Hand-over after the visit to the power-line inspection operator

They need an electric octocopter, an eight-rotor drone, to carry cameras and sensors along lines and over substations. They fly the fleet themselves and pay for their own repairs. We would build 200 a year.

- **Payload:** 2.3 kg. Their equipment clamps to two 12 mm rods at 155 mm centres, hangs up to 280 mm below them, and takes 50 W at battery voltage with a serial line.
- **Battery:** they keep their present packs: 22.2 V, 22 Ah, 200 x 90 x 65 mm, 2.5 kg, with a 180 A anti-spark plug.
- **Flight:** 18 minutes of hover with full payload. If one motor stops, the machine must still come down under control with the payload on.
- **Size:** 1200 mm between opposite motors, the class their permit names. For the van it must go into a space 1000 mm square and 750 mm high, made ready by one person without tools.
- **Mass:** under 10 kg with battery and without payload, since one person lifts it out.
- **Ground:** rough verges, hard landings, and standing on slopes of 20 degrees. Light rain and dust are normal.
- **Repair:** their technicians want to change a damaged arm within half an hour, with hand tools and no soldering. Broken arms are what grounds the present fleet.
- **Price:** about €8,000 each, without battery, charger or payload. They compare offers on price first and on grams second.

We have our usual means: machining, sheet work, moulding, printing, electronics assembly and surface treatment in house, with outside suppliers for castings, composites, springs, cables, motors and motor parts.

The designer's answer:

**What the machine has to lift and survive**

I count 8.3 kg with battery: 8.1 kg of pieces by their volumes, and 0.2 kg of wire. Take-off mass is then 10.6 kg and weight 104 N. Each rotor hovers at 13 N. If one stops, the three facing it must ease off, to hold level and heading. I ask 25 N of each rotor: eight give 200 N, seven give 4 x 25 + 20.7 + 2 x 10.35 = 141 N.

On the ground I take 5 g on both skids, or 3 g on one. The second is worse for a strut: 3 x 104 / 2 = 156 N.

**Eight propellers on a 1200 mm circle**

The arms rise 7 degrees and the motors stand square to them, so at propeller height neighbouring axes are 454 mm apart. An 18-inch propeller (457 mm) would strike its neighbour. A 16-inch one (406 mm) leaves nearly 50 mm.

**Getting 1600 mm of span into the van**

Folded upward, the arms would stand over 900 mm high against the 750 mm allowed. Swung flat around the hub until they lie square to their roots, they would still leave the motors about 470 mm from the centre. The machine would then measure over 1000 mm across its blade tips, and would just fit the van's 1000 mm square only when turned to suit. So the arms fold down beside the landing gear, by 79 degrees, as far as the skids let the side arms come. With the blades turned by hand to lie across the arms, the machine is about 880 mm across and 678 mm high.

Eight red hook-and-loop straps, 20 x 600 mm, come in the box; the model lacks them yet. Before an arm folds, one goes round its tube behind the motor and ties back both blades, for a loose blade would reach the van's floor. The straps come off before the battery's plug goes in, and stay in the van, since one left on an arm could fly into a blade.

**A hinge that carries thrust without play**

The hinge pin lies below the arm tube and a stop pad above it. Full thrust gives 25 N x 0.437 m = 10.9 N m, which presses the pad against the root bracket with 270 to 360 N, depending on where it bears. Thrust therefore closes the joint, and the latch only works when the arm is thrown down in a landing.

An unlatched arm should not drop on a hand. Disc springs squeeze the socket's tongue between two fibre washers with 1000 N. At a friction of 0.3 and mean radii of 4.05 and 3.25 mm, that brakes with 2.2 N m. The level arm weighs about 1.7 N m at the hinge (some 0.35 kg at the motor, and 0.1 kg of tube and wire halfway).

**Carbon for plates and tubes, aluminium for the rest**

The hub plates and the battery tray are routed from 1.5 mm carbon plate, and arms, struts, skids and rails are sawn from carbon tube. The buyer puts price before grams, and 7075 would be cheaper, but hover time overrules that. These pieces fill 534 cm³ and would weigh 0.6 kg more in 7075. At 11.2 kg, 18 minutes of hover with the payload's 50 W would take 495 Wh, and the pack holds 488. The cover's press nuts clinch only into metal, so they are glued under the upper plate.

The arm tube is 25 x 0.7 mm. At the socket's mouth, 388 mm from the rotor, 25 N gives 9.7 N m on a section modulus of 316 mm³: 31 MPa, with 1.8 mm of bend at the motor if the carbon has 70 GPa along the tube, which I ask of its maker.

Brackets, arm sockets, motor mounts and leg sockets are milled from bar. At 1600 mounts a year a casting tool is slow to pay back, and the bores, slits and threads would need machining anyway. Milling asks for open pockets and corner radii that a cutter can reach.

**Motors that unplug**

Each rotor is driven directly. Full thrust needs 0.5 N m at 6400 rpm. The motor is rated at exactly that, with 0.62 N m at the peak, and hover needs about half. At 0.028 N m/A, 0.5 N m takes 18 A.

We buy stator, magnets and bearings, and turn the base, bell and flux ring ourselves. One opening in the base then holds a three-pole plug, which a complete motor with loose leads would not give us. The speed controller sits on the mount's cover, so both come off together and unplug from the motor. Two 4 x 11 x 4 bearings carry the shaft; thrust enters the lower one through a clip and shim.

**Standing on a slope, landing on one skid**

The skid track is 550 mm. The tubes are 492 mm long, so with the centre of mass about 470 mm up, the machine tips lengthwise at atan(246/470) = 28 degrees.

Four 20 x 0.8 mm struts splay by 20 degrees. At the socket's mouth 156 N acts 153 mm out: 23.9 N m on 223 mm³, or 107 MPa. The hub's thin lower plate should not take that moment alone. A milled rib over each leg socket joins both plates, 40 mm apart, and turns the moment into a push and a pull.

**Battery and payload under the hub**

A routed tray hangs on four 6 mm posts, and the payload rails hang below it in rubber grommets. The rails' undersides are 334 mm above the floor. The pack lies between two rubber-sleeved stops under two straps.

Pack, payload and carrier weigh 5 kg, and a sideways jolt of 3 g pulls on them with 147 N. Bare posts would bend each M3 stud with 37 N x 58 mm = 2.1 N m, and its core bears only about 0.7 N m. So a bent aluminium strip, 10 x 2 mm, leads from each post's foot past the battery to the lower plate, 58 mm to the side. A jolt straight to the side puts 127 N on each strip. A diagonal one falls almost wholly on two of them, with 167 N each, and a strip buckles at about 300 N.

**Power, looms and compass**

Hover takes 1470 / 22.2 = 66 A. All motors at their peak take 8 x 22 = 176 A and the payload adds 2.3 A, which is just inside the 180 A of plug and terminals. A power board feeds each arm through a 25 A fuse and a keyed plug.

The loom runs inside the arm tube, with a loop in the hub holding 35 mm of slack; folding draws 22 mm. The flight controller, 48 g with its tray, rides on four 0.4 N/mm silicone balls. That gives 29 Hz, well below the rotors' 77 Hz in hover. GPS and compass stand on a mast, 145 mm above the upper plate and away from the heavy currents.

**Building it and changing an arm**

The lower plate is filled first, then closed with the upper plate. Legs follow, then arms built and wired on the bench, then mast, cover, battery and propellers. The battery's plug goes in last, so that no motor starts under a hand.

To change an arm, pull the battery's plug, take out four cover screws, lift the cover and slide it aft past the mast. Reach through the 168 mm hatch to pull the loom's plug and free the loom from its clip, then press the latch open, undo one hinge nut and draw the pin. The new arm arrives with its controller already soldered to its loom.

**Check against the brief**

The model below still lacks a main fuse and a reserve of hover time, and both hold up its release.

- **Payload 2.3 kg, rods, 50 W and serial line:** met; rods 12 mm at 155 mm, 200 N of thrust for 104 N of weight, and 2.3 A through a 5 A socket with two poles for the serial line.
- **280 mm under the rods:** met on flat ground, 334 mm. That leaves 54 mm for stones and tufts; if their rough verges need more, the struts must grow.
- **Existing packs:** the pack fits, 200 mm between stops 201 mm apart. The socket is rated at 180 A, but its 10 mm bullets must still be checked against their plug.
- **18 minutes of hover:** to be tested, and at risk. I reckon with 1350 W at 10 kg. At 10.6 kg that grows by (10.6 / 10)^1.5 to 1470 W, and with the payload's 50 W, 1520 W x 0.3 h = 456 of 488 Wh, which leaves 7%. Mass or propeller losses must come down before release, to leave a reserve for aged packs.
- **One motor out:** thrust is there, 141 N against 104 N. Six alone would balance in yaw at only 2 x 25 + 4 x 12.5 = 100 N, so the flight controller must still be set to use all seven, with a mixing table for each motor that may stop. The speed controllers report their motors' speed over the signal wire, which tells it the one that has. Control is to be tested, above all in yaw, since four of the seven turn the same way.
- **1200 mm between motors:** met, 1199 mm where motor and arm axes cross.
- **Van space:** met, about 880 mm across and 678 mm high, no tools.
- **Under 10 kg:** met by estimate, 8.3 kg, to be weighed.
- **20 degree slope:** met by calculation, 28 degrees.
- **Hard landings:** to be drop-tested with the carbon tubes; by calculation the struts see 107 MPa and the skid tubes about 117 MPa, or 195 MPa if only their ends strike. The tubes' maker must first state what they bear.
- **Light rain and dust:** to be tested. Boards are to be varnished once soldered, with their plugs masked, covers drain and a sponge lip rings the hatch, but the motors are open for cooling and their bearings have only shields. If water or grit gets in, sealed ones must replace them.
- **Arm change in half an hour:** no soldering; time to be tested.
- **€8,000:** not costed; parts, milling and assembly must be priced for 200 a year before we offer.

The worst weak spot is a need missed: the pack's protection and the plug are the only cut-offs ahead of the arm fuses. A short there could start a fire. The main fuse belongs behind the battery socket, but only 7 mm are free there before the power module, and a bolted fuse takes about 40 mm. Socket, module and leads have to be laid out anew around it. It must carry the 178 A peak and break the pack's short-circuit current, which I still have to learn from the pack's maker.

design.py (build123d, millimetres) builds the pieces and their assembly, and ends with product, the parts list, where each made piece names the folder of its shop programs. Its other words: bodies: what moves as one, the first standing still; joins: how the copies of a body hold; joints: a tree, each at 0 in the pose drawn; stops: copies that meet at the end of a range; springs: their two ends; cables: drawn only; order: each copy with the way it comes from, and how far; show: about six seconds of the product at work; carries: the load of its use; yearly: how many are made in a year; spec: the ratings, loads, sizes and flows of such a product; drives: what moves each axis; tools: tool points with their payload; balances: it walks, flies, swims or balances. Part 1 of 3:

FILE: design.py
"""Industrial octocopter with folding arms, twin-strut skids and its flight battery. The nose is +x."""

import math

from build123d import *


def sin(angle):
    return math.sin(math.radians(angle))


def cos(angle):
    return math.cos(math.radians(angle))


def tan(angle):
    return math.tan(math.radians(angle))


def swung(x, y, angle):
    """A point turned anticlockwise about the origin."""
    return x * cos(angle) - y * sin(angle), x * sin(angle) + y * cos(angle)


def corners(x, y):
    return [(x, y), (-x, y), (-x, -y), (x, -y)]


# Fastening: M3 throughout. Screws in metal take medium threadlocker, the cross bolts lock nuts
M3, M3_CORE, M3_CLEAR, M3_PITCH = 3, 2.5, 3.4, 0.5
THREAD_DEPTH, RUN_ON = 6, 1.5  # blind threads, and the drill beyond them
DOWEL_D, DOWEL_PRESS, DOWEL_CLEAR = 3, 2.98, 3.1  # the pin, and its holes
LEAD_IN = 0.5
TUBE_WALL, STRUT_WALL, ARM_WALL, TUBE_PLAY = 1, 0.8, 0.7, 0.1

# Layout
ARMS, DIHEDRAL = 8, 7
AZIMUTHS = [360 / ARMS * (k + 0.5) for k in range(ARMS)]
ROOT_R, ARM_L = 163, 440  # centre to stop face, and from there along the arm to the rotor
NOSE_ARMS = (0, 7)
BLADE_ANGLES = (1, -11, 0, 87, 63, -27, -69, -68)  # from each arm's outward direction
FOLD = 79  # as far as the skids let the side arms come; every arm stops there on its heel
PACKED_BLADES = 80  # set so, the folded blades overlap like scales and touch nothing

# Landing gear
SPLAY, SKID_Y, STRUT_X = 20, 275, 44
STRUT_D, STRUT_L = 20, 468
SKID_D, SKID_L = 16, 492
SLEEVE_D, SLEEVE_L, SLEEVE_BORE = 34, 162, 15.5
PLUG_D, PLUG_HEAD, PLUG_STEM_D, PLUG_STEM_L, PLUG_BORE = 20, 4, 14.3, 10, 9
BOSS_D, BOSS_FLATS = 24, 23  # strut bosses of tee and leg socket
TEE_BELOW, TEE_FLOOR, TEE_TOP, TEE_EDGE = 10, 11, 37, 1.2  # from the skid's axis
BOLT_FROM_END = 16  # cross bolts, from a strut's ends
WEDGE_W, WEDGE_L, WEDGE_T = 34, 32, 12  # leg socket's pad
LEG_FLOOR, LEG_MOUTH = 8, 40  # along the strut, from the hub's underside
LEG_SCREW_X, LEG_SCREW_Y = 13, 11
LEG_SCREWS = corners(LEG_SCREW_X, LEG_SCREW_Y)
RIB_T, RIB_FOOT_L, RIB_FOOT_H, RIB_W, RIB_BLEND = 8, 30, 5, 13, 1.6  # a rib over each socket hands the leg's moment to both plates
LEG_L = TEE_FLOOR + STRUT_L + LEG_FLOOR
LEG_Y = SKID_Y - LEG_L * sin(SPLAY)

# Hub
PLATE_T, HUB_GAP = 1.5, 40
LOWER_APOTHEM, UPPER_APOTHEM = 148.5, 144
HUB_Z = SLEEVE_D / 2 + LEG_L * cos(SPLAY)
FLOOR_Z = HUB_Z + PLATE_T
UPPER_Z = FLOOR_Z + HUB_GAP
ROOF_Z = UPPER_Z + PLATE_T
HATCH_D, HATCH_SEAL = 168, 4  # the looms' plugs and clips lie open under the hatch, and a sponge lip keeps rain from it
LATCH_NOTCH_W, LATCH_NOTCH_R = 9, 131
COVER_T, COVER_APOTHEM, COVER_DRAFT, COVER_EDGE = 1.5, 149.5, 3, 5  # apothem at the deck's height
DOME = [(120, 0), (112, 19), (60, 22), (0, 22)]  # radius, height over the deck
DOME_BLENDS = (4, 10, 200)
COVER_NOTCH_W, COVER_NOTCH_R, COVER_NOTCH_CORNER = 34, 130, 5.2
COVER_SCREWS = [swung(133, 0, 45 + 90 * k) for k in range(4)]
NUT_SHANK_D = 4.2  # press nuts and press standoffs

# Arm root, about the point where the arm's axis meets the stop face: x outward, z up
ROOT_W, BRACKET_L, ROOT_BELOW = 32, 24, 18
ROOT_ABOVE = HUB_GAP - ROOT_BELOW
BRACKET_WALL, BRACKET_FOOT, BRACKET_HEAD, BRACKET_CORNER = 5, 6, 12, 6.5
LIP_T, WAY_D, BUSH_BORE = 4, 20, 18  # the lip locates on the lower plate's edge; the cable way's bush passes the loom's plug
WAY_Z = (BRACKET_FOOT - ROOT_BELOW + ROOT_ABOVE - BRACKET_HEAD) / 2
BRACKET_SCREWS = [(x, y) for x in (-12, -20) for y in (-11, 11)]
HINGE_X, HINGE_Z, HINGE_D, EAR_R = 6, -20.5, 5, 5.5
LIP_Z = -29  # the folded arm's heel bears on the lip's foot
STOP_PAD_Z, STOP_RELIEF = 10, 0.4  # the raised arm bears only above this height
FORK_W, TONGUE_CORNER, HEEL_L = 16, 7, 9
# Friction hinge: the pin's land slides in one ear, and disc springs draw it and the tongue against the other with 1000 N.
# Two fibre washers then brake with 2.2 N m; the level arm weighs 1.7 N m. A flat on the head keeps the pin from turning
LAND_D, PIN_PLAY, PIN_HEAD_T, PIN_FLAT, PIN_FLOAT, EAR_STEP = 8, 0.04, 1.8, 4.4, 0.5, 2
M4, M4_PITCH, PIN_THREAD_L, PIN_SUNK = 4, 0.7, 8.5, 1
WASHER_T, WASHER_BORE, DISC_D, DISC_BORE, DISC_T, DISC_H = 0.5, 5.2, 10, 4.2, 1.2, 1.3
TONGUE_W = FORK_W - 2 * WASHER_T
LATCH_X, LATCH_Z, LATCH_W, LATCH_SLOT_W, LATCH_FLOOR, LATCH_LIFT = -6.5, 19, 7, 7.2, 15, 20
LATCH_TAIL, LATCH_BACK, LATCH_CORNER = 21, 13, 1.1  # from its pivot; pressed, the tail still stands over the upper plate
LATCH_PIN_D, LATCH_PIN_BORE = 3.04, 1.8  # a coiled spring pin, which grips without straining the thin wall over it
HOOK_PLAY, HOOK_BITE, HOOK_ROOM, HOOK_BEAM = 0.25, 3.5, 1.2, 5.5  # the play takes the scatter of three pieces, and the hinge's friction keeps the arm still in it
HOOK_LAND, NOSE_L, NOSE_SLOPE = 0.8, 8, 25  # the ridge lifts this nose, dry or greased
SPRING_X, SPRING_Z, SPRING_D, SPRING_WIRE, SPRING_SEAT_D = -19.5, 11, 5, 0.6, 5.3
SPRING_L, SPRING_FREE, SPRING_COILS = 13, 16.6, 9  # 5.3 N shut and 12 N open: 3.3 and 7.6 N at the tail

# Arm socket and tube clamps, along the arm
ARM_D, BARREL_D = 25, 28.5
BLOCK_L, BLOCK_BELOW, BLOCK_SHOULDER, BLOCK_TOP = 17, 14.5, 8, 16
RIDGE_L, RIDGE_W, RIDGE_TOP, RIDGE_EDGE, RIDGE_RELIEF = 7.5, 14, 21.5, 1.5, 1  # the latch hooks over it, clear of its relieved corner
SOCKET_L, SOCKET_FLOOR, THROAT_D = 52, 4, 20
LUG_W, LUG_L, LUG_PITCH, LUG_BELOW, KEEL = 13, 8, 15, 20.5, 14.5
LUG_BLEND = 6.2
CLAMP_Z, CLAMP_SEAT_Y, CLAMP_SEAT_D, SLIT_W, SLIT_L = -16.5, 5.5, 6, 2, 26
DOWEL_FROM_END, TUBE_END_GAP = 6.5, 0.5  # from the bore's floor; the dowel clocks and places the tube

# Motor mount, about the rotor's axis on the arm's axis
CUP_D, CUP_TOP, CUP_BELOW, CUP_EDGE, CUP_EDGE_ARC = 62, 14.5, 13, 2, 135
CUP_WALL, DECK_T, CUP_BACK, CUP_CORNER = 1.5, 2.5, -25, 3.2
NECK_W, NECK_X, NECK_STEP, NECK_BLEND = 30, -32, -26, 6.2
MOUNT_END, MOUNT_FLOOR = -63, -28
LID_BOSS_D, LID_SCREWS = 7, [swung(27, 0, 45 + 90 * k) for k in range(4)]
VENT_XS, VENT_W, VENT_L, VENT_Z = (-9, -4, 4, 9), 3, 13, -1
LEAD_SLOT_X, LEAD_SLOT_W, LEAD_SLOT_L = 17, 6, 15  # the motor's plug
LID_D, LID_T, LID_NOSE, LID_NOSE_R, LID_PLAY = 65, 1.5, 38, 12, 0.4
DRAINS, DRAIN_D = [(-21, 7), (-21, -7)], 3  # at the cover's low end
TUBE_L = ARM_L + MOUNT_FLOOR - SOCKET_FLOOR - 2 * TUBE_END_GAP

# Outrunner, 41 x 14 stator, heights from its foot
MOTOR_SCREWS = [swung(25 / 2, 0, 45 + 90 * k) for k in range(4)]  # standard foot: four M3 on a 25 circle
MOTOR_CLEAR_D = 10
BASE_D, BASE_T, BASE_EDGE, BASE_WAIST_D, BASE_TOP = 46, 5.5, 1.5, 9, 23.5
BEARING_D, BEARING_W, BEARING_INNER_D, BEARING_OUTER_BORE, BEARING_PRESS = 11, 4, 6.2, 8.8, 0.012  # 694 with C3 clearance, seated N7
BALL_D, BALL_TRACK_R = 2, (BEARING_INNER_D + BEARING_OUTER_BORE) / 4
STATOR_D, STATOR_H, STATOR_Z, STATOR_BORE, STATOR_SEAT_D, SLOTS, END_TURNS = 41, 14, 9, 15, 18, 24, 2.5
POLES, AIR_GAP, MAGNET_T, GLUE_LINE = 22, 0.3, 1.5, 0.04
CAN_D, CAN_Z, CAN_TOP, CAN_LEDGE = 47, 6.5, 28, 0.5
CAN_BORE = STATOR_D + 2 * (AIR_GAP + MAGNET_T)
BELL_Z, BELL_RIM, BELL_CROWN, BELL_HUB_D, BELL_BOSS_D, PROP_Z = 26, 29.2, 30.2, 18, 6, 35
BASE_WINDOWS, BELL_WINDOWS = (4, 10, 20.5, 7), (6, 10.5, 20.5, 4)  # count, from radius, to radius, spoke
WINDOW_CORNER = 2.1
SHAFT_D, SHAFT_L, SHAFT_TAIL, SHAFT_FLAT, SHAFT_FLAT_L = 4, 42, 2.5, 1.6, 5
SHAFT_PLAY, SHAFT_PRESS = 0.01, 0.02  # it slides in the bearings and is pressed into the bell, where the grub screw is a second lock
SHIM_D, SHIM_T, WAVE_T, GRUB_Z = 6, 0.5, 0.5, 32.3  # a wave washer under the bell preloads the bearings
CLIP_GROOVE_D, CLIP_T, CLIP_GROOVE_W = 3.2, 0.6, 0.65  # DIN 6799
MR30, MR30_CORNER, MR30_PITCH, MR30_HOLE, MR30_NOSE, MR30_PLUG_L, POTTING = (5.3, 11.6, 10), 2.1, 3.5, 1.9, 6, 17, 0.1  # standard MR30: three poles at 3.5

# Propeller 16 x 5.4 inch: radius, chord, thickness, blade angle, rise
BLADE = [(7, 14, 3, 0, 0), (13, 15, 3, 4, 0), (21, 19, 3, 15, 0), (32, 29, 2.9, 22, 0.6), (46, 38, 2.7, 22, 1.4), (64, 40, 2.5, 19, 2.2),
         (90, 37, 2.2, 14, 3.2), (120, 31, 1.9, 10, 4.2), (150, 25, 1.6, 8, 5), (178, 19, 1.3, 7, 5.6), (196, 14, 1.1, 6, 5.9), (203, 9, 0.9, 6, 6)]
PROP_HUB_D, PROP_HUB_T, PROP_SCREW_X = 22, 3.5, 6  # standard seat: 4 pilot, two M3 at 12
CAP_D, CAP_T = 20, 2

# Battery carrier
RAIL_D, RAIL_L, RAIL_Y, HANGER_X = 12, 240, 77.5, 54  # standard payload rails: 12 at 155 centres
POST_D, POST_L, POST_STUD_L, POST_FLATS, POST_FLAT_L = 6, 116, 8.5, 5, 8
BRACE_HEAD_X, BRACE_HEAD_Y, BRACE_W, BRACE_T, BRACE_END, BRACE_BEND = 98, 40, 10, 2, 5, 7  # from each post's foot, past the battery, to the lower plate
HANGER_D, HANGER_T, HANGER_TOP, GROMMET_D, GROMMET_FLANGE_D, GROMMET_FLANGE_T = 21, 8, 15, 16, 19, 1.5
TRAY_L, TRAY_W, TRAY_CORNER, TRAY_LUG_W, TRAY_LUG_Y = 180, 112, 16, 30, 86
TRAY_SLOT_XS, TRAY_SLOT_W, TRAY_SLOT_L = (-64, -40, 40, 64), 12, 64
PAD_L, PAD_W, PAD_T = 170, 80, 3
STOP_X, STOP_H, STOP_D, STOP_BORE, STOP_TAB_W = 105, 12, 9, 6, 16  # the battery drops in between two rubber-sleeved stops
COLLAR_D, COLLAR_L = 18, 5  # keep the rails from sliding
BATTERY_L, BATTERY_W, BATTERY_H, BATTERY_EDGE = 200, 90, 65, 4
BATTERY_LEAD_Y, BATTERY_LEAD_Z = 20, 42
STRAP_W, STRAP_T, STRAP_X, STRAP_SLOT_W = 20, 1.5, 12, 4
TRAY_Z = HUB_Z - POST_L - BRACE_T - PLATE_T
RAIL_Z = TRAY_Z - HANGER_TOP
BATTERY_Z = TRAY_Z + PLATE_T + PAD_T

# Antenna
MAST_X, MAST_D, MAST_L, MAST_GRIP = 126, 6, 130, 10
FOOT_D, FOOT_H, FOOT_NECK_D, FOOT_TOP, FOOT_SCREW_Y = 16, 10, 12, 22, 5
HEAD_D, HEAD_T, HEAD_H = 44, 2, 13
PUCK_D, PUCK_H, MAST_CABLE_D, MAST_CABLE_X = 50, 15, 3, -4.6
MAST_HOLE_D, MAST_SLOT_W, MAST_SLOT_L = 18, 7, 18
MAST_SLIT_W, SLIT_SEAL, SLIT_SEAL_X = 11, (6, 18, HUB_GAP), 144  # the cover comes off aft past the mast; a sponge block stands behind its slit
MAST_FLAT, MAST_FLAT_L, MAST_GRUB_L = 2.4, 5, 4  # flats under the grub screws fix the compass's heading
MAST_FLAT_ZS = (MAST_GRIP / 2, MAST_L - MAST_GRIP / 2 - 1)
PUCK_SCREWS, PUCK_THREAD = [swung(15, 0, side * 60) for side in (1, -1)], 5  # they fit one way round only
MAST_Z = ROOF_Z + FOOT_TOP - MAST_GRIP
HEAD_Z = MAST_Z + MAST_L - MAST_GRIP

# Boards and avionics
BOARD_T, BOARD_HOLE = 1.6, 3.2
ESC_D, ESC_BACK, ESC_NOTCH_D, ESC_POST_Y, ESC_POST_D, ESC_POST_L = 53, -23, 11, 5.5, 5.6, 3
ESC_SUPPLY, ESC_SIGNAL = [(-13, -4.5), (-13, 4.5)], (-18, 0)
ESC_PHASES, WIRE_HOLE = [(LEAD_SLOT_X, k * MR30_PITCH) for k in (-1, 0, 1)], 2.15
GAP_PAD_X, GAP_PAD = 8.5, (10, 34, 3.3)  # takes the transistors' heat to the cover
ESC_Z = ESC_POST_L - CUP_BELOW
POWER_APOTHEM, POWER_T, POWER_POST_L, STACK = 56, 2, 10, corners(32, 32)
PACK_VOLTS, PEAK_AMPS = 22.2, 22  # amps of one motor
POWER_Z = FLOOR_Z + POWER_POST_L
JACK_L, JACK_W, JACK_H, JACK_DEPTH, JACK_PLUG_L = 17.3, 15.5, 8.2, 7.5, 12  # standard XT60I: two poles at 7.2 and a signal pin
JACK_PINS, JACK_HOLE, PLUG_GRIP = [(-16.35, 3.6), (-16.35, -3.6)], 2.7, 0.04
JACK_SIGNAL, JACK_ANCHORS = (-12.7, 0), [(-10.35, 6.75), (-10.35, -6.75)]
LOOM_H = POWER_POST_L + POWER_T + JACK_H / 2
CLIP_R, CLIP_FOOT, CLIP_SLIT = 81, 10, 2  # loom clips, far enough behind the plugs to pull them
LOOP_R = 11  # the loom's loop holds 35 of slack; a folded arm draws 22
TERMINALS, TERMINAL_W, TERMINAL_H = [(-6, 11), (-6, -11)], 13, 10
TERMINAL_PINS, TERMINAL_PIN_PITCH, TERMINAL_HOLE = 5, 2.54, 1.5  # standard 13 x 13 press-fit terminal with five rows of five pins
SIGNAL_PORT, REGULATOR_PORT, PAYLOAD_PORT = (22, 0), (0, 22), (0, -22)
# The controller's 48 g rest on four hollow balls of 0.4 N/mm: 29 Hz, against 77 Hz of the rotors in hover
RISER_L, DAMPER_D, DAMPER_H, DAMPER_WALL, DAMPER_NECK_D, DAMPER_LIP = 12, 10, 8, 0.8, 6, 1
SHELF_W, SHELF_T, SHELF_CORNER, SHELF_WINDOW_D, DAMPERS = 76, 1.5, 6, 46, corners(21, 32)
SHELF_BASE_Z = POWER_Z + POWER_T + RISER_L
SHELF_Z = SHELF_BASE_Z + SHELF_T + DAMPER_H
CONTROLLER, PORT_PITCH = (82, 50, 16), 14
INLET_X, INLET, INLET_SCREW_Y, INLET_PLUG = -113, (24, 61, 22), 26.5, (20, 42, 18)  # anti-spark plug with 10 mm bullets
INLET_FLANGE_T = 7
MODULE_X, MODULE = -80, (28, 22, 22)
REGULATOR_Y, REGULATOR = 76, (40, 20, 9)
RADIO_Y, RADIO = 100, (44, 24, 12)
# Quarter-wave aerials hang under the lower plate, which is their ground plane: one for the receiver on each side of the battery
WHIP_D, WHIP_THREAD_D, WHIP_STUD_L = 7, 6, 8
CONTROL_WHIPS, CONTROL_WHIP_L, TELEMETRY_WHIP, TELEMETRY_WHIP_L = [(88, -88), (-88, 88)], 35, (0, 130), 85
PAYLOAD_Y = -70
BUZZER, BUZZER_D, BUZZER_H, SOUND_HOLE = (-66, -58), 24, 6, 4  # it sounds downward, out of the rain
SWITCH_X, SWITCH_D, SWITCH_PITCH, SWITCH_L = 105, 8, 0.75, 14
LIGHT_Y, LIGHT_L, LIGHT_W, LIGHT_POST_L, LIGHT_POSTS, LIGHT_PORT = -124, 36, 24, 20, [(-13, 6), (13, 6)], (0, 7)
LED_X, LED_RISE, LED_Y, LED_BEND, LED_PITCH = 6, 3, -13, 4, 2.54
LENS_D, LENS_HEAD_D, LENS_GLUE = 6, 9, 0.5
LIGHT_Z = FLOOR_Z + LIGHT_POST_L
LED_Z = LIGHT_Z + BOARD_T + LED_RISE
LENS_Y = -COVER_APOTHEM - (ROOF_Z + COVER_T - LED_Z) * tan(COVER_DRAFT)

ON_BASE = (Align.CENTER, Align.CENTER, Align.MIN)
UP, DOWN = (0, 0, 1), (0, 0, -1)


# Holes, cut into the piece in hand

def hollow(at, along, section):
    """A round hole of (radius, depth) corners."""
    plane = Plane(at, z_dir=along)
    points = [(0, section[0][1]), *section] + ([(0, section[-1][1])] if section[-1][0] else [])
    face = Face(Wire.make_polygon([plane.from_local_coords((r, 0, depth)) for r, depth in points]))
    revolve(face, Axis(at, along), mode=Mode.SUBTRACT)


def drilled(at, along, d, depth):
    hollow(at, along, [(d / 2, 0), (d / 2, depth)])


def seat(at, along, d, depth, lead=LEAD_IN):
    """A flat-bottomed or through bore with a lead-in."""
    hollow(at, along, [(d / 2 + lead, 0), (d / 2, lead), (d / 2, depth)])


def tapped(at, along, depth=THREAD_DEPTH):
    """A blind M3 thread."""
    end = depth + RUN_ON
    hollow(at, along, [(M3 / 2, 0), (M3 / 2, depth), (M3_CORE / 2, depth), (M3_CORE / 2, end), (0, end + M3_CORE / 2 / tan(70))])


def half_section(points):
    """The face that a round piece is revolved from: (radius, z) corners."""
    with BuildSketch(Plane.XZ) as sketch:
        Polygon(*points, align=None)
    return sketch.sketch


def vertices_near(sketch, *points):
    return [sketch.vertices().sort_by_distance((*point, 0))[0] for point in points]


# Hub

def round_hub(points):
    """Points given at one arm root, repeated at all of them."""
    return [swung(ROOT_R + x, y, azimuth) for azimuth in AZIMUTHS for x, y in points]


def over_legs(*points):
    """Points given about one leg socket, with x and y outward, repeated at all four."""
    return [place for x, y in points for place in corners(STRUT_X + x, LEG_Y + y)]


RIB_TOP_YS = (RIB_W / 4, -RIB_W / 4)
RIBS = over_legs((-LEG_SCREW_X, 0))
RIB_FOOT_SCREWS = over_legs((-LEG_SCREW_X, LEG_SCREW_Y), (-LEG_SCREW_X, -LEG_SCREW_Y))
RIB_TOP_SCREWS = over_legs(*[(-LEG_SCREW_X, y) for y in RIB_TOP_YS])
PLAIN_LEG_SCREWS = over_legs((LEG_SCREW_X, LEG_SCREW_Y))
INLET_SCREWS = [(INLET_X, side * INLET_SCREW_Y) for side in (1, -1)]
LIGHT_SCREWS = [(x, LIGHT_Y + y) for x, y in LIGHT_POSTS]
FOOT_SCREWS = [(MAST_X, side * FOOT_SCREW_Y) for side in (1, -1)]
HANGERS = corners(HANGER_X, RAIL_Y)
BRACE_HEADS = corners(BRACE_HEAD_X, BRACE_HEAD_Y)
STANDOFFS = over_legs((LEG_SCREW_X, -LEG_SCREW_Y)) + HANGERS
WHIPS = [*CONTROL_WHIPS, TELEMETRY_WHIP]
BATTERY_STOPS = [(side * STOP_X, 0) for side in (1, -1)]


def plate_outline(apothem):
    """An octagon with a square tab under each root bracket."""
    with BuildSketch() as sketch:
        RegularPolygon(apothem, ARMS, major_radius=False, rotation=AZIMUTHS[0])
        with PolarLocations(ROOT_R - LIP_T, ARMS, AZIMUTHS[0]):
            Rectangle(BRACKET_L, ROOT_W, align=(Align.MAX, Align.CENTER))
            Rectangle(BRACKET_L, ROOT_W, align=(Align.MIN, Align.CENTER), mode=Mode.SUBTRACT)
    return sketch.sketch


def make_lower_plate():
    with BuildPart() as plate:
        with BuildSketch():
            add(plate_outline(LOWER_APOTHEM))
            with Locations(*round_hub(BRACKET_SCREWS), *over_legs(*LEG_SCREWS), *HANGERS, *BRACE_HEADS, *STACK, *INLET_SCREWS, *LIGHT_SCREWS):
                Circle(M3_CLEAR / 2, mode=Mode.SUBTRACT)
            with Locations((INLET_X, 0)):
                RectangleRounded(INLET_PLUG[0] + 2, INLET_PLUG[1] + 2, 2, mode=Mode.SUBTRACT)
            with Locations((SWITCH_X, 0), (0, PAYLOAD_Y)):
                Circle(SWITCH_D / 2 + 0.1, mode=Mode.SUBTRACT)
            with Locations(*WHIPS):
                Circle(WHIP_THREAD_D / 2 + 0.1, mode=Mode.SUBTRACT)
            with Locations(BUZZER):
                Circle(SOUND_HOLE / 2, mode=Mode.SUBTRACT)
        extrude(amount=PLATE_T)
    return plate.part


def make_upper_plate():
    with BuildPart() as plate:
        with BuildSketch():
            add(plate_outline(UPPER_APOTHEM))
            Circle(HATCH_D / 2, mode=Mode.SUBTRACT)
            with PolarLocations(LATCH_NOTCH_R, ARMS, AZIMUTHS[0]):
                RectangleRounded(2 * BRACKET_L, LATCH_NOTCH_W, 2, align=(Align.MIN, Align.CENTER), mode=Mode.SUBTRACT)
            with Locations(*round_hub(BRACKET_SCREWS), *STANDOFFS, *RIB_TOP_SCREWS, *FOOT_SCREWS):
                Circle(M3_CLEAR / 2, mode=Mode.SUBTRACT)
            with Locations(*COVER_SCREWS):
                Circle(NUT_SHANK_D / 2, mode=Mode.SUBTRACT)
        extrude(amount=PLATE_T)
    return plate.part


def make_leg_rib():
    """Stands on the lower plate, its foot along y."""
    with BuildPart() as rib:
        with BuildSketch(Plane.YZ) as sketch:
            Rectangle(RIB_FOOT_L, RIB_FOOT_H, align=(Align.CENTER, Align.MIN))
            Rectangle(RIB_W, HUB_GAP, align=(Align.CENTER, Align.MIN))
            fillet(vertices_near(sketch, (RIB_W / 2, RIB_FOOT_H), (-RIB_W / 2, RIB_FOOT_H)), RIB_BLEND)
        extrude(amount=RIB_T / 2, both=True)
        for side in (1, -1):
            drilled((0, side * LEG_SCREW_Y, 0), UP, M3_CLEAR, RIB_FOOT_H)
        for y in RIB_TOP_YS:
            tapped((0, y, HUB_GAP), DOWN, THREAD_DEPTH + 2)
    return rib.part


def cover_body(inset):
    """The cover's outer form, or with inset the room under it; z = 0 lies on the upper plate."""
    skirt, deck = ROOF_Z - HUB_Z, COVER_T - inset
    apothem = COVER_APOTHEM + (skirt + COVER_T) * tan(COVER_DRAFT) - inset
    with BuildPart() as body:
        with BuildSketch(Plane.XY.offset(-skirt)):
            RegularPolygon(apothem, ARMS, major_radius=False, rotation=AZIMUTHS[0])
        extrude(amount=skirt + deck, taper=COVER_DRAFT)
        fillet(body.edges().group_by(Axis.Z)[-1], COVER_EDGE - inset)
        with BuildSketch(Plane.XZ) as dome:
            crown = [(r - 0.85 * inset * (k < 2), deck + z) for k, (r, z) in enumerate(DOME)]
            brim = DOME[0][0] + 2 * DOME_BLENDS[0]
            Polygon((0, -COVER_T), (brim, -COVER_T), (brim, deck), *crown, align=None)
            for point, radius, way in zip(crown, DOME_BLENDS, (1, -1, -1)):
                fillet(vertices_near(dome, point), radius + way * inset)
        revolve(axis=Axis.Z)
    return body.part


def cover_cutouts():
    """Notches for the arm roots, and the keyhole for the mast and its cable."""
    with BuildSketch() as sketch:
        with PolarLocations(COVER_NOTCH_R, ARMS, AZIMUTHS[0]):
            RectangleRounded(2 * BRACKET_L, COVER_NOTCH_W, COVER_NOTCH_CORNER, align=(Align.MIN, Align.CENTER))
        with Locations((MAST_X, 0)):
            Circle(MAST_HOLE_D / 2)
            SlotOverall(MAST_SLOT_L, MAST_SLOT_W, align=(Align.MAX, Align.CENTER))
    return sketch.sketch


def make_hub_cover():
    outer, room = cover_body(0), cover_body(COVER_T)
    with BuildPart() as cover:
        add(outer)
        add(room, mode=Mode.SUBTRACT)
        extrude(cover_cutouts(), 2 * HUB_GAP, both=True, mode=Mode.SUBTRACT)
        with Locations((MAST_X, 0, 0)):
            Box(HUB_GAP, MAST_SLIT_W, 4 * HUB_GAP, align=(Align.MIN, Align.CENTER, Align.CENTER), mode=Mode.SUBTRACT)
        for x, y in COVER_SCREWS:
            drilled((x, y, COVER_T), DOWN, M3_CLEAR, COVER_T)
        for side in (1, -1):
            with Locations(lens_place(side, ROOF_Z)):
                Cylinder(LENS_D / 2, 4 * COVER_T, mode=Mode.SUBTRACT)
    return cover.part


def lens_place(side, above=0):
    return Pos(side * LED_X, LENS_Y, LED_Z - above) * Rot(90 - COVER_DRAFT, 0, 0)


# Folding joint

EAR_FACE, EAR_SHOULDER = ROOT_W / 2 - EAR_STEP, HINGE_X - PIN_FLAT - 0.1


def make_root_bracket():
    foot, head = BRACKET_FOOT - ROOT_BELOW, ROOT_ABOVE - BRACKET_HEAD
    with BuildPart() as bracket:
        with BuildSketch(Plane.XZ):
            Polygon((-BRACKET_L, -ROOT_BELOW), (-LIP_T, -ROOT_BELOW), (-LIP_T, LIP_Z), (0, LIP_Z), (0, ROOT_ABOVE), (-BRACKET_L, ROOT_ABOVE), align=None)
            with Locations((-BRACKET_WALL, WAY_Z)):
                RectangleRounded(2 * BRACKET_L, head - foot, BRACKET_CORNER, align=(Align.MAX, Align.CENTER), mode=Mode.SUBTRACT)
            with Locations((HINGE_X, HINGE_Z)):
                Circle(EAR_R)
                Rectangle(HINGE_X, 2 * EAR_R, align=(Align.MAX, Align.CENTER))
        extrude(amount=ROOT_W / 2, both=True)
        with Locations((0, 0, HINGE_Z)):
            Box(3 * HINGE_X, FORK_W, 3 * EAR_R, align=(Align.MIN, Align.CENTER, Align.CENTER), mode=Mode.SUBTRACT)
        with Locations((0, 0, LATCH_FLOOR)):
            Box(3 * BRACKET_L, LATCH_SLOT_W, BRACKET_HEAD, align=ON_BASE, mode=Mode.SUBTRACT)
        seat((0, 0, WAY_Z), (-1, 0, 0), WAY_D, BRACKET_WALL + BRACKET_CORNER, 1)
        drilled((SPRING_X, 0, LATCH_FLOOR), DOWN, SPRING_SEAT_D, LATCH_FLOOR - SPRING_Z)
        with Locations((EAR_SHOULDER, EAR_FACE, HINGE_Z)):
            Box(3 * EAR_R, EAR_STEP, 3 * EAR_R, align=(Align.MIN, Align.MIN, Align.CENTER), mode=Mode.SUBTRACT)
        seat((HINGE_X, EAR_FACE, HINGE_Z), (0, -1, 0), LAND_D, EAR_FACE, 0.3)
        drilled((HINGE_X, 0, HINGE_Z), (0, -1, 0), HINGE_D, ROOT_W)
        seat((LATCH_X, ROOT_W / 2, LATCH_Z), (0, -1, 0), DOWEL_D, ROOT_W, 0.3)
        for x, y in BRACKET_SCREWS:
            tapped((x, y, ROOT_ABOVE), DOWN, THREAD_DEPTH + 1)
            drilled((x, y, -ROOT_BELOW), UP, M3, BRACKET_FOOT + 2)
    return bracket.part


def barrel_outline():
    """Section of a tube clamp: the barrel with the rib that its lugs are cut from."""
    with BuildSketch() as sketch:
        Circle(BARREL_D / 2)
        Rectangle(LUG_W, LUG_BELOW, align=(Align.CENTER, Align.MAX))
        fillet(vertices_near(sketch, (LUG_W / 2, -BARREL_D / 2), (-LUG_W / 2, -BARREL_D / 2)), LUG_BLEND)
    return sketch.sketch


def lug_places(mouth, inward):
    return [mouth + inward * (LUG_L / 2 + k * LUG_PITCH) for k in range(2)]


def tube_clamp(mouth, root, floor):
    """Adds a slit barrel with two screw lugs from x = root to x = mouth, bored down to x = floor and reamed for the tube's dowel."""
    inward = math.copysign(1, root - mouth)
    extrude(Plane.YZ.offset(mouth) * barrel_outline(), abs(root - mouth), dir=(inward, 0, 0))
    first, second = lug_places(mouth, inward)
    for a, b in ((first + inward * LUG_L / 2, second - inward * LUG_L / 2), (second + inward * LUG_L / 2, root)):
        with Locations(((a + b) / 2, 0, -KEEL)):
            Box(abs(b - a), BARREL_D, LUG_L, align=(Align.CENTER, Align.CENTER, Align.MAX), mode=Mode.SUBTRACT)
    seat((mouth, 0, 0), (inward, 0, 0), ARM_D + TUBE_PLAY, abs(floor - mouth))
    with BuildSketch(Plane((mouth, 0, 0))) as slit:
        SlotOverall(2 * SLIT_L, SLIT_W)
    extrude(slit.sketch, -LUG_BELOW, mode=Mode.SUBTRACT)
    for x in (first, second):
        hollow((x, CLAMP_SEAT_Y, CLAMP_Z), (0, -1, 0), [(CLAMP_SEAT_D / 2, -LUG_W), (CLAMP_SEAT_D / 2, 0), (M3_CLEAR / 2, 0), (M3_CLEAR / 2, CLAMP_SEAT_Y),
                                                       (M3 / 2, CLAMP_SEAT_Y), (M3 / 2, 2 * LUG_W)])
    drilled((floor - inward * DOWEL_FROM_END, ROOT_W / 2, 0), (0, -1, 0), DOWEL_PRESS, ROOT_W)


def along_arm(x, z):
    """A point of the arm root, in the axes of the rising arm."""
    return swung(x, z, -DIHEDRAL)


def tongue_outline():
    """Side view of the socket's tongue. Its flat heel meets the bracket when the arm is folded."""

    def folded(z):
        x, z = swung(-HINGE_X, z, FOLD)
        return along_arm(HINGE_X + x, HINGE_Z + z)

    corner = folded((HINGE_X - STOP_RELIEF - HINGE_X * cos(FOLD)) / sin(FOLD))
    with BuildSketch() as sketch:
        Polygon(along_arm(STOP_RELIEF, 0), corner, folded(-HEEL_L), (BLOCK_L, -LUG_BELOW), (BLOCK_L, 0), align=None)
        fillet(vertices_near(sketch, corner), TONGUE_CORNER)
    return sketch.sketch


def make_arm_socket():
    with BuildPart() as socket:
        with BuildSketch(Plane.YZ.offset(BLOCK_L)):
            gable = [(ROOT_W / 2, -BLOCK_BELOW), (ROOT_W / 2, BLOCK_SHOULDER), (RIDGE_W / 2, RIDGE_TOP)]
            Polygon(*gable, *[(-y, z) for y, z in reversed(gable)], align=None)
        extrude(amount=-2 * BLOCK_L)
        split(bisect_by=Plane((0, 0, 0), z_dir=(cos(DIHEDRAL), 0, -sin(DIHEDRAL))))
        chamfer(socket.edges().filter_by(Axis.Y).group_by(Axis.Z)[-1].sort_by(Axis.X)[0], RIDGE_EDGE)
        with Locations((RIDGE_L, 0, BLOCK_TOP)):
            Box(BLOCK_L, ROOT_W, BLOCK_L, align=(Align.MIN, Align.CENTER, Align.MIN), mode=Mode.SUBTRACT)
        chamfer(socket.edges().filter_by(Axis.Y).group_by(Axis.Z)[-1].sort_by(Axis.X)[-1], RIDGE_RELIEF)
        with Locations(Rot(0, DIHEDRAL, 0) * Pos(STOP_RELIEF, 0, STOP_PAD_Z)):
            Box(BLOCK_L, 2 * ROOT_W, HUB_GAP, align=(Align.MAX, Align.CENTER, Align.MAX), mode=Mode.SUBTRACT)
        extrude(Plane.XZ * tongue_outline(), TONGUE_W / 2, both=True)
        tube_clamp(SOCKET_L, BLOCK_L, SOCKET_FLOOR)
        drilled((SOCKET_FLOOR, 0, 0), (-1, 0, 0), THROAT_D, BLOCK_L)
        x, z = along_arm(HINGE_X, HINGE_Z)
        seat((x, TONGUE_W / 2, z), (0, -1, 0), HINGE_D, TONGUE_W, 0.3)
    return socket.part


PIN_R, LAND_R = (HINGE_D - PIN_PLAY) / 2, (LAND_D - PIN_PLAY) / 2
PIN_HEAD_Z, PIN_STEP_Z = EAR_FACE + PIN_FLOAT - FORK_W / 2, PIN_SUNK - (ROOT_W + FORK_W) / 2
PIN_TAIL_Z, PIN_TOP_Z = PIN_STEP_Z - PIN_THREAD_L, PIN_HEAD_Z + PIN_HEAD_T
PIN_SECTION = [(0, PIN_TAIL_Z), (M4 / 2 - LEAD_IN, PIN_TAIL_Z), (M4 / 2, PIN_TAIL_Z + LEAD_IN), (M4 / 2, PIN_STEP_Z), (PIN_R - 0.3, PIN_STEP_Z), (PIN_R, PIN_STEP_Z + 0.3),
               (PIN_R, 0), (LAND_R, 0), (LAND_R, PIN_HEAD_Z), (EAR_R, PIN_HEAD_Z), (EAR_R, PIN_TOP_Z - 0.3), (EAR_R - 0.3, PIN_TOP_Z), (0, PIN_TOP_Z)]


def make_hinge_pin():
    """z = 0 is the shoulder that presses on the washer."""
    with BuildPart() as pin:
        revolve(half_section(PIN_SECTION), Axis.Z)
        with Locations((-PIN_FLAT, 0, 0)):
            Box(EAR_R, 2 * EAR_R, 2 * PIN_TOP_Z, align=(Align.MAX, Align.CENTER, Align.MIN), mode=Mode.SUBTRACT)
    return pin.part


def latch_outline():
    """Side view about the pivot. Shut, its toe stands on the slot's floor; pressed open, its tail does."""
    def hook(x, z):
        x, z = swung(x, z, DIHEDRAL)
        return x - LATCH_X, z - LATCH_Z

    floor = LATCH_FLOOR - LATCH_Z
    tail = swung(-BRACKET_L - LATCH_X, floor, -LATCH_LIFT)[1]
    tooth, throat, tip = RIDGE_L + HOOK_PLAY, RIDGE_TOP + HOOK_ROOM, RIDGE_TOP - HOOK_BITE
    inside = [(-5, tail), hook(1.6, throat), hook(tooth, throat)]
    nose = (tooth + HOOK_LAND + NOSE_L, tip + NOSE_L * tan(NOSE_SLOPE))
    outside = [hook(nose[0], throat + 1), hook(tooth + 2, throat + HOOK_BEAM), (-LATCH_TAIL, LATCH_BACK)]
    with BuildSketch() as sketch:
        Polygon((-LATCH_TAIL, tail), inside[0], (-3.2, -2), (-1.6, -3.4), (1, floor), (4.8, floor), (5.8, -2), *inside[1:], hook(tooth, tip),
                hook(tooth + HOOK_LAND, tip), hook(*nose), *outside, align=None)
        fillet(vertices_near(sketch, *inside, *outside), LATCH_CORNER)
    return sketch.sketch


def make_latch():
    with BuildPart() as latch:
        extrude(Plane.XZ * latch_outline(), LATCH_W / 2, both=True)
        seat((0, LATCH_W / 2, 0), (0, -1, 0), DOWEL_CLEAR, LATCH_W, 0.3)
        drilled((SPRING_X - LATCH_X, 0, SPRING_Z + SPRING_L - LATCH_Z), DOWN, SPRING_SEAT_D, LATCH_BACK)
    return latch.part


def make_latch_spring():
    return ring(SPRING_D, SPRING_D - 2 * SPRING_WIRE, SPRING_L)


# Tubes

def ring(d, bore, length):
    with BuildPart() as part:
        with BuildSketch():
            Circle(d / 2)
            Circle(bore / 2, mode=Mode.SUBTRACT)
        extrude(amount=length)
    return part.part


def tube(d, length, holes=(), wall=TUBE_WALL):
    """A tube up the z axis; holes: (z, direction, diameter) right across."""
    with BuildPart() as part:
        with BuildSketch():
            Circle(d / 2)
            Circle(d / 2 - wall, mode=Mode.SUBTRACT)
        extrude(amount=length)
        for z, along, size in holes:
            drilled(Vector(0, 0, z) - Vector(along) * d, along, size, 2 * d)
    return part.part


ARM_HOLES = [(z, (0, 1, 0), DOWEL_CLEAR) for z in (DOWEL_FROM_END - TUBE_END_GAP, TUBE_L + TUBE_END_GAP - DOWEL_FROM_END)]
STRUT_HOLES = [(BOLT_FROM_END, (0, 1, 0), M3_CLEAR), (STRUT_L - BOLT_FROM_END, (1, 0, 0), M3_CLEAR)]
SKID_HOLES = [(SKID_L / 2 + side * STRUT_X, (0, 1, 0), M3_CLEAR) for side in (-1, 1)]


def make_arm_tube():
    return tube(ARM_D, TUBE_L, ARM_HOLES, ARM_WALL)


def make_strut():
    return tube(STRUT_D, STRUT_L, STRUT_HOLES, STRUT_WALL)


def make_skid():
    return tube(SKID_D, SKID_L, SKID_HOLES)


def make_rail():
    return tube(RAIL_D, RAIL_L)


def make_mast():
    with BuildPart() as mast:
        Cylinder(MAST_D / 2, MAST_L, align=ON_BASE)
        with Locations(*[(MAST_FLAT, 0, z) for z in MAST_FLAT_ZS]):
            Box(MAST_D, MAST_D, MAST_FLAT_L, align=(Align.MIN, Align.CENTER, Align.CENTER), mode=Mode.SUBTRACT)
    return mast.part


# Motor mount

def cup_outline():
    with BuildSketch() as sketch:
        Circle(CUP_D / 2)
        with Locations((NECK_X, 0)):
            Rectangle(-NECK_X, NECK_W, align=(Align.MIN, Align.CENTER))
        root = -math.sqrt(CUP_D**2 - NECK_W**2) / 2
        fillet(vertices_near(sketch, (root, NECK_W / 2), (root, -NECK_W / 2)), NECK_BLEND)
    return sketch.sketch


def cup_room():
    """The speed controller's pocket, with four screw bosses in its wall."""
    with BuildSketch() as sketch:
        Circle(CUP_D / 2 - CUP_WALL - CUP_CORNER)
        with Locations((CUP_BACK + CUP_CORNER, 0)):
            Rectangle(CUP_D, CUP_D, align=(Align.MAX, Align.CENTER), mode=Mode.SUBTRACT)
        with Locations(*LID_SCREWS):
            Circle(LID_BOSS_D / 2 + CUP_CORNER, mode=Mode.SUBTRACT)
        offset(amount=CUP_CORNER)
    return sketch.sketch


def make_motor_mount():
    rim = CUP_D / 2
    with BuildPart() as mount:
        extrude(Plane.XY.offset(-KEEL) * cup_outline(), KEEL + CUP_TOP)
        with Locations((NECK_STEP, 0, -CUP_BELOW)):
            Box(CUP_D, 2 * CUP_D, KEEL, align=(Align.MIN, Align.CENTER, Align.MAX), mode=Mode.SUBTRACT)
        # shoulder bevel, running out toward the neck
        bevel = half_section([(rim - CUP_EDGE - 1, CUP_TOP + 1), (rim + 1, CUP_TOP - CUP_EDGE - 1), (rim + 1, CUP_TOP + 1)])
        revolve(Rot(0, 0, -CUP_EDGE_ARC) * bevel, Axis.Z, 2 * CUP_EDGE_ARC, mode=Mode.SUBTRACT)
        for side in (1, -1):
            hollow((*swung(rim + 1, 0, side * CUP_EDGE_ARC), CUP_TOP + 1), DOWN, [(CUP_EDGE + 2, 0), (0, CUP_EDGE + 2)])
        extrude(Plane.XY.offset(CUP_TOP - DECK_T) * cup_room(), -CUP_D, mode=Mode.SUBTRACT)
        tube_clamp(MOUNT_END, NECK_X, MOUNT_FLOOR)
        drilled((MOUNT_FLOOR, 0, 0), (1, 0, 0), THROAT_D, LUG_L)
        with BuildSketch(Plane.XY.offset(CUP_TOP)):
            Circle(MOTOR_CLEAR_D / 2)
            with Locations(*MOTOR_SCREWS):
                Circle(M3_CLEAR / 2)
            with Locations((LEAD_SLOT_X, 0)):
                SlotOverall(LEAD_SLOT_L, LEAD_SLOT_W, rotation=90)
        extrude(amount=-DECK_T, mode=Mode.SUBTRACT)
        with BuildSketch(Plane.XZ):
            with Locations(*[(x, VENT_Z) for x in VENT_XS]):
                SlotOverall(VENT_L, VENT_W, rotation=90)
        extrude(amount=CUP_D, both=True, mode=Mode.SUBTRACT)
        for x, y in LID_SCREWS:
            tapped((x, y, -CUP_BELOW), UP, THREAD_DEPTH + 2)
    return mount.part


ESC_POSTS = [(0, side * ESC_POST_Y) for side in (1, -1)]


def make_mount_cover():
    r = LID_D / 2
    x, y = swung(r, 0, math.degrees(math.acos(r / LID_NOSE)))
    with BuildPart() as cover:
        with BuildSketch() as sketch:
            Circle(r)
            Polygon((0, 0), (x, -y), (LID_NOSE, 0), (x, y), align=None)
            fillet(vertices_near(sketch, (LID_NOSE, 0)), LID_NOSE_R)
            with Locations((NECK_STEP + LID_PLAY, 0)):
                Rectangle(r, LID_D, align=(Align.MAX, Align.CENTER), mode=Mode.SUBTRACT)
            with Locations(*LID_SCREWS, *ESC_POSTS):
                Circle(M3_CLEAR / 2, mode=Mode.SUBTRACT)
            with Locations(*DRAINS):
                Circle(DRAIN_D / 2, mode=Mode.SUBTRACT)
        extrude(amount=LID_T)
    return cover.part


# Motor

def windows(count, inner, outer, spoke):
    """Cooling windows between spokes; one window lies on +x."""
    with BuildSketch() as sketch:
        Circle(outer)
        Circle(inner, mode=Mode.SUBTRACT)
        with PolarLocations(outer, count, 180 / count):
            Rectangle(2 * outer, spoke, mode=Mode.SUBTRACT)
        fillet(sketch.vertices(), WINDOW_CORNER)
    return sketch.sketch


STEM_R, SEAT_R = (STATOR_BORE - GLUE_LINE) / 2, (BEARING_D - BEARING_PRESS) / 2
BASE_OUTSIDE = [(BASE_D / 2 - BASE_EDGE, 0), (BASE_D / 2, BASE_EDGE), (BASE_D / 2, BASE_T), (STATOR_SEAT_D / 2, BASE_T), (STATOR_SEAT_D / 2, STATOR_Z),
                (STEM_R, STATOR_Z), (STEM_R, BASE_TOP - LEAD_IN), (STEM_R - LEAD_IN, BASE_TOP)]
BASE_INSIDE = [(SEAT_R + 0.3, BASE_TOP), (SEAT_R, BASE_TOP - 0.3), (SEAT_R, BASE_TOP - BEARING_W), (BASE_WAIST_D / 2, BASE_TOP - BEARING_W),
               (BASE_WAIST_D / 2, BEARING_W), (SEAT_R, BEARING_W), (SEAT_R, 0.3), (SEAT_R + 0.3, 0)]


def base_openings():
    """Three windows, and in the fourth one's place the seat of the motor's plug."""
    others = windows(*BASE_WINDOWS).faces().sort_by(Axis.X)[:-1]
    with BuildSketch() as sketch:
        add(others)
        with Locations((LEAD_SLOT_X, 0)):
            RectangleRounded(MR30[0] + POTTING, MR30[1] + POTTING, MR30_CORNER)
    return sketch.sketch


def make_motor_base():
    with BuildPart() as base:
        revolve(half_section(BASE_OUTSIDE + BASE_INSIDE), Axis.Z)
        extrude(base_openings(), BASE_T, mode=Mode.SUBTRACT)
        for x, y in MOTOR_SCREWS:
            drilled((x, y, 0), UP, M3, BASE_T)
    return base.part


SPIGOT_R = (CAN_BORE - GLUE_LINE) / 2
BELL_FOOT, BELL_BORE = BASE_TOP + WAVE_T, SHAFT_D - SHAFT_PLAY - SHAFT_PRESS
BELL_UNDERSIDE = [(BELL_BOSS_D / 2, BELL_FOOT), (BELL_BOSS_D / 2, BELL_Z), (SPIGOT_R - 0.3, BELL_Z), (SPIGOT_R, BELL_Z + 0.3), (SPIGOT_R, CAN_TOP), (CAN_D / 2, CAN_TOP)]
BELL_TOPSIDE = [(CAN_D / 2, BELL_RIM - LEAD_IN), (CAN_D / 2 - LEAD_IN, BELL_RIM), (BELL_HUB_D / 2, BELL_CROWN), (BELL_HUB_D / 2, PROP_Z - 0.3), (BELL_HUB_D / 2 - 0.3, PROP_Z)]
PROP_SCREWS = [(side * PROP_SCREW_X, 0) for side in (1, -1)]


def make_motor_bell():
    with BuildPart() as bell:
        revolve(half_section([(0, BELL_FOOT), *BELL_UNDERSIDE, *BELL_TOPSIDE, (0, PROP_Z)]), Axis.Z)
        seat((0, 0, BELL_FOOT), UP, BELL_BORE, PROP_Z, 0.3)
        extrude(windows(*BELL_WINDOWS), PROP_Z, mode=Mode.SUBTRACT)
        for x, y in PROP_SCREWS:
            drilled((x, y, PROP_Z), DOWN, M3, PROP_Z - BELL_Z)
        drilled((0, 0, GRUB_Z), (0, 1, 0), M3, BELL_HUB_D / 2)
    return bell.part


CAN_INSIDE = [(CAN_BORE / 2 + 0.3, CAN_TOP), (CAN_BORE / 2, CAN_TOP - 0.3), (CAN_BORE / 2, STATOR_Z), (CAN_BORE / 2 - CAN_LEDGE, STATOR_Z), (CAN_BORE / 2 - CAN_LEDGE, CAN_Z)]


def make_flux_ring():
    with BuildPart() as can:
        revolve(half_section([(CAN_D / 2, CAN_Z), (CAN_D / 2, CAN_TOP), *CAN_INSIDE]), Axis.Z)
    return can.part


SHAFT_R, SHAFT_CLIP_Z = (SHAFT_D - SHAFT_PLAY) / 2, -SHIM_T - CLIP_GROOVE_W
SHAFT_TOP = SHAFT_L - SHAFT_TAIL
SHAFT_SECTION = [(0, -SHAFT_TAIL), (SHAFT_R - 0.3, -SHAFT_TAIL), (SHAFT_R, 0.3 - SHAFT_TAIL), (SHAFT_R, SHAFT_CLIP_Z), (CLIP_GROOVE_D / 2, SHAFT_CLIP_Z),
                 (CLIP_GROOVE_D / 2, -SHIM_T), (SHAFT_R, -SHIM_T), (SHAFT_R, SHAFT_TOP - 0.3), (SHAFT_R - 0.3, SHAFT_TOP), (0, SHAFT_TOP)]


def make_motor_shaft():
    with BuildPart() as shaft:
        revolve(half_section(SHAFT_SECTION), Axis.Z)
        with Locations((0, SHAFT_FLAT, GRUB_Z)):
            Box(SHAFT_D, SHAFT_D, SHAFT_FLAT_L, align=(Align.CENTER, Align.MIN, Align.CENTER), mode=Mode.SUBTRACT)
    return shaft.part


def make_stator():
    r = STATOR_D / 2
    with BuildPart() as stator:
        with BuildSketch(Plane.XY.offset(STATOR_Z)):
            Circle(r)
            Circle(r - 1, mode=Mode.SUBTRACT)
            with PolarLocations(r, SLOTS, 180 / SLOTS):
                Rectangle(3, 1.2, mode=Mode.SUBTRACT)
            Circle(STATOR_BORE / 2 + 3)
            with PolarLocations(r - 0.5, SLOTS):
                Rectangle(r / 2, 1.6, align=(Align.MAX, Align.CENTER))
            Circle(STATOR_BORE / 2, mode=Mode.SUBTRACT)
        extrude(amount=STATOR_H)
        with BuildSketch(Plane.XY.offset(STATOR_Z - END_TURNS)):
            with PolarLocations(0, SLOTS):
                Polygon((11, -1.2), (r - 1.3, -2.3), (r - 1.3, 2.3), (11, 1.2), align=None)
        extrude(amount=STATOR_H + 2 * END_TURNS)
    return stator.part


def make_magnet_ring():
    with BuildPart() as magnets:
        with BuildSketch(Plane.XY.offset(STATOR_Z)):
            Circle(SPIGOT_R)
            Circle(STATOR_D / 2 + AIR_GAP, mode=Mode.SUBTRACT)
            with PolarLocations(STATOR_D / 2 + AIR_GAP, POLES):
                Rectangle(MAGNET_T, 1.2, mode=Mode.SUBTRACT)
        extrude(amount=STATOR_H)
    return magnets.part


def aerofoil(radius, chord, thickness, angle, rise):
    """A cambered blade section, leading edge toward +y."""
    camber = 0.04 * chord * min(1, angle / 6)

    def point(s, side):
        half = thickness / 2 * (2.6 * math.sqrt(s) * (1 - s) + 0.15 * s)
        y, z = swung(chord * (0.45 - s + 0.05 * (radius < 20)), camber * (4 * s * (1 - s) - 0.7) + side * half, angle)
        return radius, y, z + rise + PROP_HUB_T / 2

    stations = (1, 0.75, 0.5, 0.28, 0.12, 0.03)
    points = [point(s, 1) for s in stations] + [point(0, 0)] + [point(s, -1) for s in reversed(stations)]
    return Wire([Edge.make_spline(points, parameters=list(range(len(points)))), Edge.make_line(points[-1], points[0])])


def make_propeller_ccw():
    blade = Solid.make_loft([aerofoil(*row) for row in BLADE])
    with BuildPart() as propeller:
        Cylinder(PROP_HUB_D / 2, PROP_HUB_T, align=ON_BASE)
        with PolarLocations(0, 2):
            add(blade)
        for x, y, d in [(0, 0, SHAFT_D + 0.05)] + [(x, y, BOARD_HOLE) for x, y in PROP_SCREWS]:
            drilled((x, y, 0), UP, d, PROP_HUB_T)
    return propeller.part


def make_propeller_cw():
    return mirror(make_propeller_ccw(), Plane.XZ)


CAP_OUTSIDE = [(CAP_D / 2, 0), (CAP_D / 2, CAP_T - LEAD_IN), (CAP_D / 2 - LEAD_IN, CAP_T)]
CAP_BORE = SHAFT_D + 0.1


def make_propeller_cap():
    with BuildPart() as cap:
        revolve(half_section([(CAP_BORE / 2, 0), *CAP_OUTSIDE, (CAP_BORE / 2, CAP_T)]), Axis.Z)
        for x, y in PROP_SCREWS:
            drilled((x, y, 0), UP, M3_CLEAR, CAP_T)
    return cap.part

# Landing gear

def make_leg_socket():
    """The strut runs down the z axis; the pad that meets the hub slopes by the splay."""
    pad = Plane((0, 0, 0), x_dir=(1, 0, 0), z_dir=(0, sin(SPLAY), cos(SPLAY)))
    with BuildPart() as socket:
        with BuildSketch(pad):
            RectangleRounded(WEDGE_W, WEDGE_L, 3)
        extrude(amount=-2 * WEDGE_T)
        split(bisect_by=Plane.XY.offset(-WEDGE_T))
        with BuildSketch(Plane.XY.offset(-WEDGE_T)):
            Circle(BOSS_D / 2)
            Rectangle(BOSS_FLATS, 2 * BOSS_D, mode=Mode.INTERSECT)
        extrude(amount=WEDGE_T - LEG_MOUTH)
        seat((0, 0, -LEG_MOUTH), UP, STRUT_D + TUBE_PLAY, LEG_MOUTH - LEG_FLOOR)
        drilled((-BOSS_D / 2, 0, -LEG_FLOOR - BOLT_FROM_END), (1, 0, 0), M3_CLEAR, BOSS_D)
        for x, y in LEG_SCREWS:
            if y < 0:
                tapped(pad.from_local_coords((x, y, 0)), -pad.z_dir, THREAD_DEPTH + 1)
            else:
                drilled(pad.from_local_coords((x, y, 0)), -pad.z_dir, M3, WEDGE_T)
    return socket.part


TEE_BORE_R = (STRUT_D + TUBE_PLAY) / 2
TEE_OUTSIDE = [(BOSS_D / 2 - TEE_EDGE, -TEE_BELOW), (BOSS_D / 2, TEE_EDGE - TEE_BELOW), (BOSS_D / 2, TEE_TOP - LEAD_IN), (BOSS_D / 2 - LEAD_IN, TEE_TOP)]
TEE_INSIDE = [(TEE_BORE_R + LEAD_IN, TEE_TOP), (TEE_BORE_R, TEE_TOP - LEAD_IN), (TEE_BORE_R, TEE_FLOOR)]
TEE_BOLTS = (0, TEE_FLOOR + BOLT_FROM_END)


def make_skid_tee():
    with BuildPart() as tee:
        revolve(half_section([(0, -TEE_BELOW), *TEE_OUTSIDE, *TEE_INSIDE, (0, TEE_FLOOR)]), Axis.Z)
        Box(2 * BOSS_D, BOSS_FLATS, 4 * TEE_TOP, mode=Mode.INTERSECT)
        drilled((-BOSS_D, 0, 0), (1, 0, 0), SKID_D + TUBE_PLAY, 2 * BOSS_D)
        for z in TEE_BOLTS:
            drilled((0, -BOSS_D, z), (0, 1, 0), M3_CLEAR, 2 * BOSS_D)
    return tee.part


def make_sleeve():
    return ring(SLEEVE_D, SLEEVE_BORE, SLEEVE_L)


def make_skid_plug():
    stem = PLUG_STEM_D / 2
    with BuildPart() as plug:
        with BuildSketch(Plane.XZ) as sketch:
            Polygon((0, 0), (PLUG_BORE / 2 - 0.3, 0), (PLUG_BORE / 2, -PLUG_STEM_L), (stem - 1, -PLUG_STEM_L), (stem, 2 - PLUG_STEM_L), (stem, 0),
                    (PLUG_D / 2, 0), (PLUG_D / 2, PLUG_HEAD), (0, PLUG_HEAD), align=None)
            fillet(vertices_near(sketch, (PLUG_D / 2, PLUG_HEAD)), PLUG_HEAD - 1)
        revolve(axis=Axis.Z)
    return plug.part


# Battery carrier

POST_OUTSIDE = [(M3 / 2 - 0.4, -POST_STUD_L), (M3 / 2, 0.4 - POST_STUD_L), (M3 / 2, 0), (POST_D / 2, 0), (POST_D / 2, POST_L)]


def make_hanger_post():
    with BuildPart() as post:
        revolve(half_section([(0, -POST_STUD_L), *POST_OUTSIDE, (0, POST_L)]), Axis.Z)
        tapped((0, 0, POST_L), DOWN, THREAD_DEPTH + 2)
        with Locations(*[(0, side * (POST_FLATS + 1) / 2, 2 * POST_FLAT_L) for side in (1, -1)]):
            Box(POST_D, 1, POST_FLAT_L, mode=Mode.SUBTRACT)
    return post.part


def make_post_brace():
    """A strip along x, bent at both ends: its foot lies under the post, its head under the lower plate."""
    span, top = math.hypot(BRACE_HEAD_X - HANGER_X, BRACE_HEAD_Y - RAIL_Y), POST_L + BRACE_T
    foot, head = BRACE_BEND, span - BRACE_BEND
    mitre = BRACE_T * tan(45 - math.degrees(math.atan2(head - foot, POST_L)) / 2)
    inside, outside = [(foot - mitre, BRACE_T), (head, POST_L)], [(foot, 0), (head - mitre, top)]
    with BuildPart() as brace:
        with BuildSketch(Plane.XZ) as sketch:
            Polygon((-BRACE_END, 0), outside[0], inside[1], (span + BRACE_END, POST_L), (span + BRACE_END, top), outside[1], inside[0],
                    (-BRACE_END, BRACE_T), align=None)
            fillet(vertices_near(sketch, *inside), BRACE_T)
            fillet(vertices_near(sketch, *outside), 2 * BRACE_T)
        extrude(amount=BRACE_W / 2, both=True)
        for x in (0, span):
            drilled((x, 0, 0), UP, M3_CLEAR, top)
    return brace.part


def make_rail_hanger():
    """The rail runs along z; the flat head that meets the tray faces +y."""
    with BuildPart() as hanger:
        with BuildSketch() as sketch:
            Circle(HANGER_D / 2)
            Rectangle(HANGER_D, HANGER_TOP, align=(Align.CENTER, Align.MIN))
            fillet(sketch.vertices().group_by(Axis.Y)[-1], 2)
        extrude(amount=HANGER_T / 2, both=True)
        seat((0, 0, HANGER_T / 2), DOWN, GROMMET_D, HANGER_T)
        drilled((0, HANGER_TOP, 0), (0, -1, 0), M3, HANGER_TOP)
    return hanger.part


def make_battery_tray():
    with BuildPart() as tray:
        with BuildSketch() as sketch:
            RectangleRounded(TRAY_L, TRAY_W, TRAY_CORNER)
            with Locations((HANGER_X, 0), (-HANGER_X, 0)):
                RectangleRounded(TRAY_LUG_W, 2 * TRAY_LUG_Y, 8)
            RectangleRounded(2 * STOP_X + STOP_TAB_W * 0.75, STOP_TAB_W, 6)
            fillet(vertices_near(sketch, *corners(HANGER_X - TRAY_LUG_W / 2, TRAY_W / 2), *corners(HANGER_X + TRAY_LUG_W / 2, TRAY_W / 2),
                                 *corners(TRAY_L / 2, STOP_TAB_W / 2)), 4)
            with Locations(*HANGERS, *BATTERY_STOPS):
                Circle(M3_CLEAR / 2, mode=Mode.SUBTRACT)
            with Locations(*[(x, 0) for x in TRAY_SLOT_XS]):
                SlotOverall(TRAY_SLOT_L, TRAY_SLOT_W, rotation=90, mode=Mode.SUBTRACT)
            with Locations(*[(0, side * (BATTERY_W + STRAP_SLOT_W) / 2) for side in (1, -1)]):
                SlotOverall(2 * STRAP_X + STRAP_W + 2 * STRAP_SLOT_W, STRAP_SLOT_W, mode=Mode.SUBTRACT)
        extrude(amount=PLATE_T)
    return tray.part


def make_battery_pad():
    with BuildPart() as pad:
        with BuildSketch():
            RectangleRounded(PAD_L, PAD_W, TRAY_CORNER / 2)
        extrude(amount=PAD_T)
    return pad.part
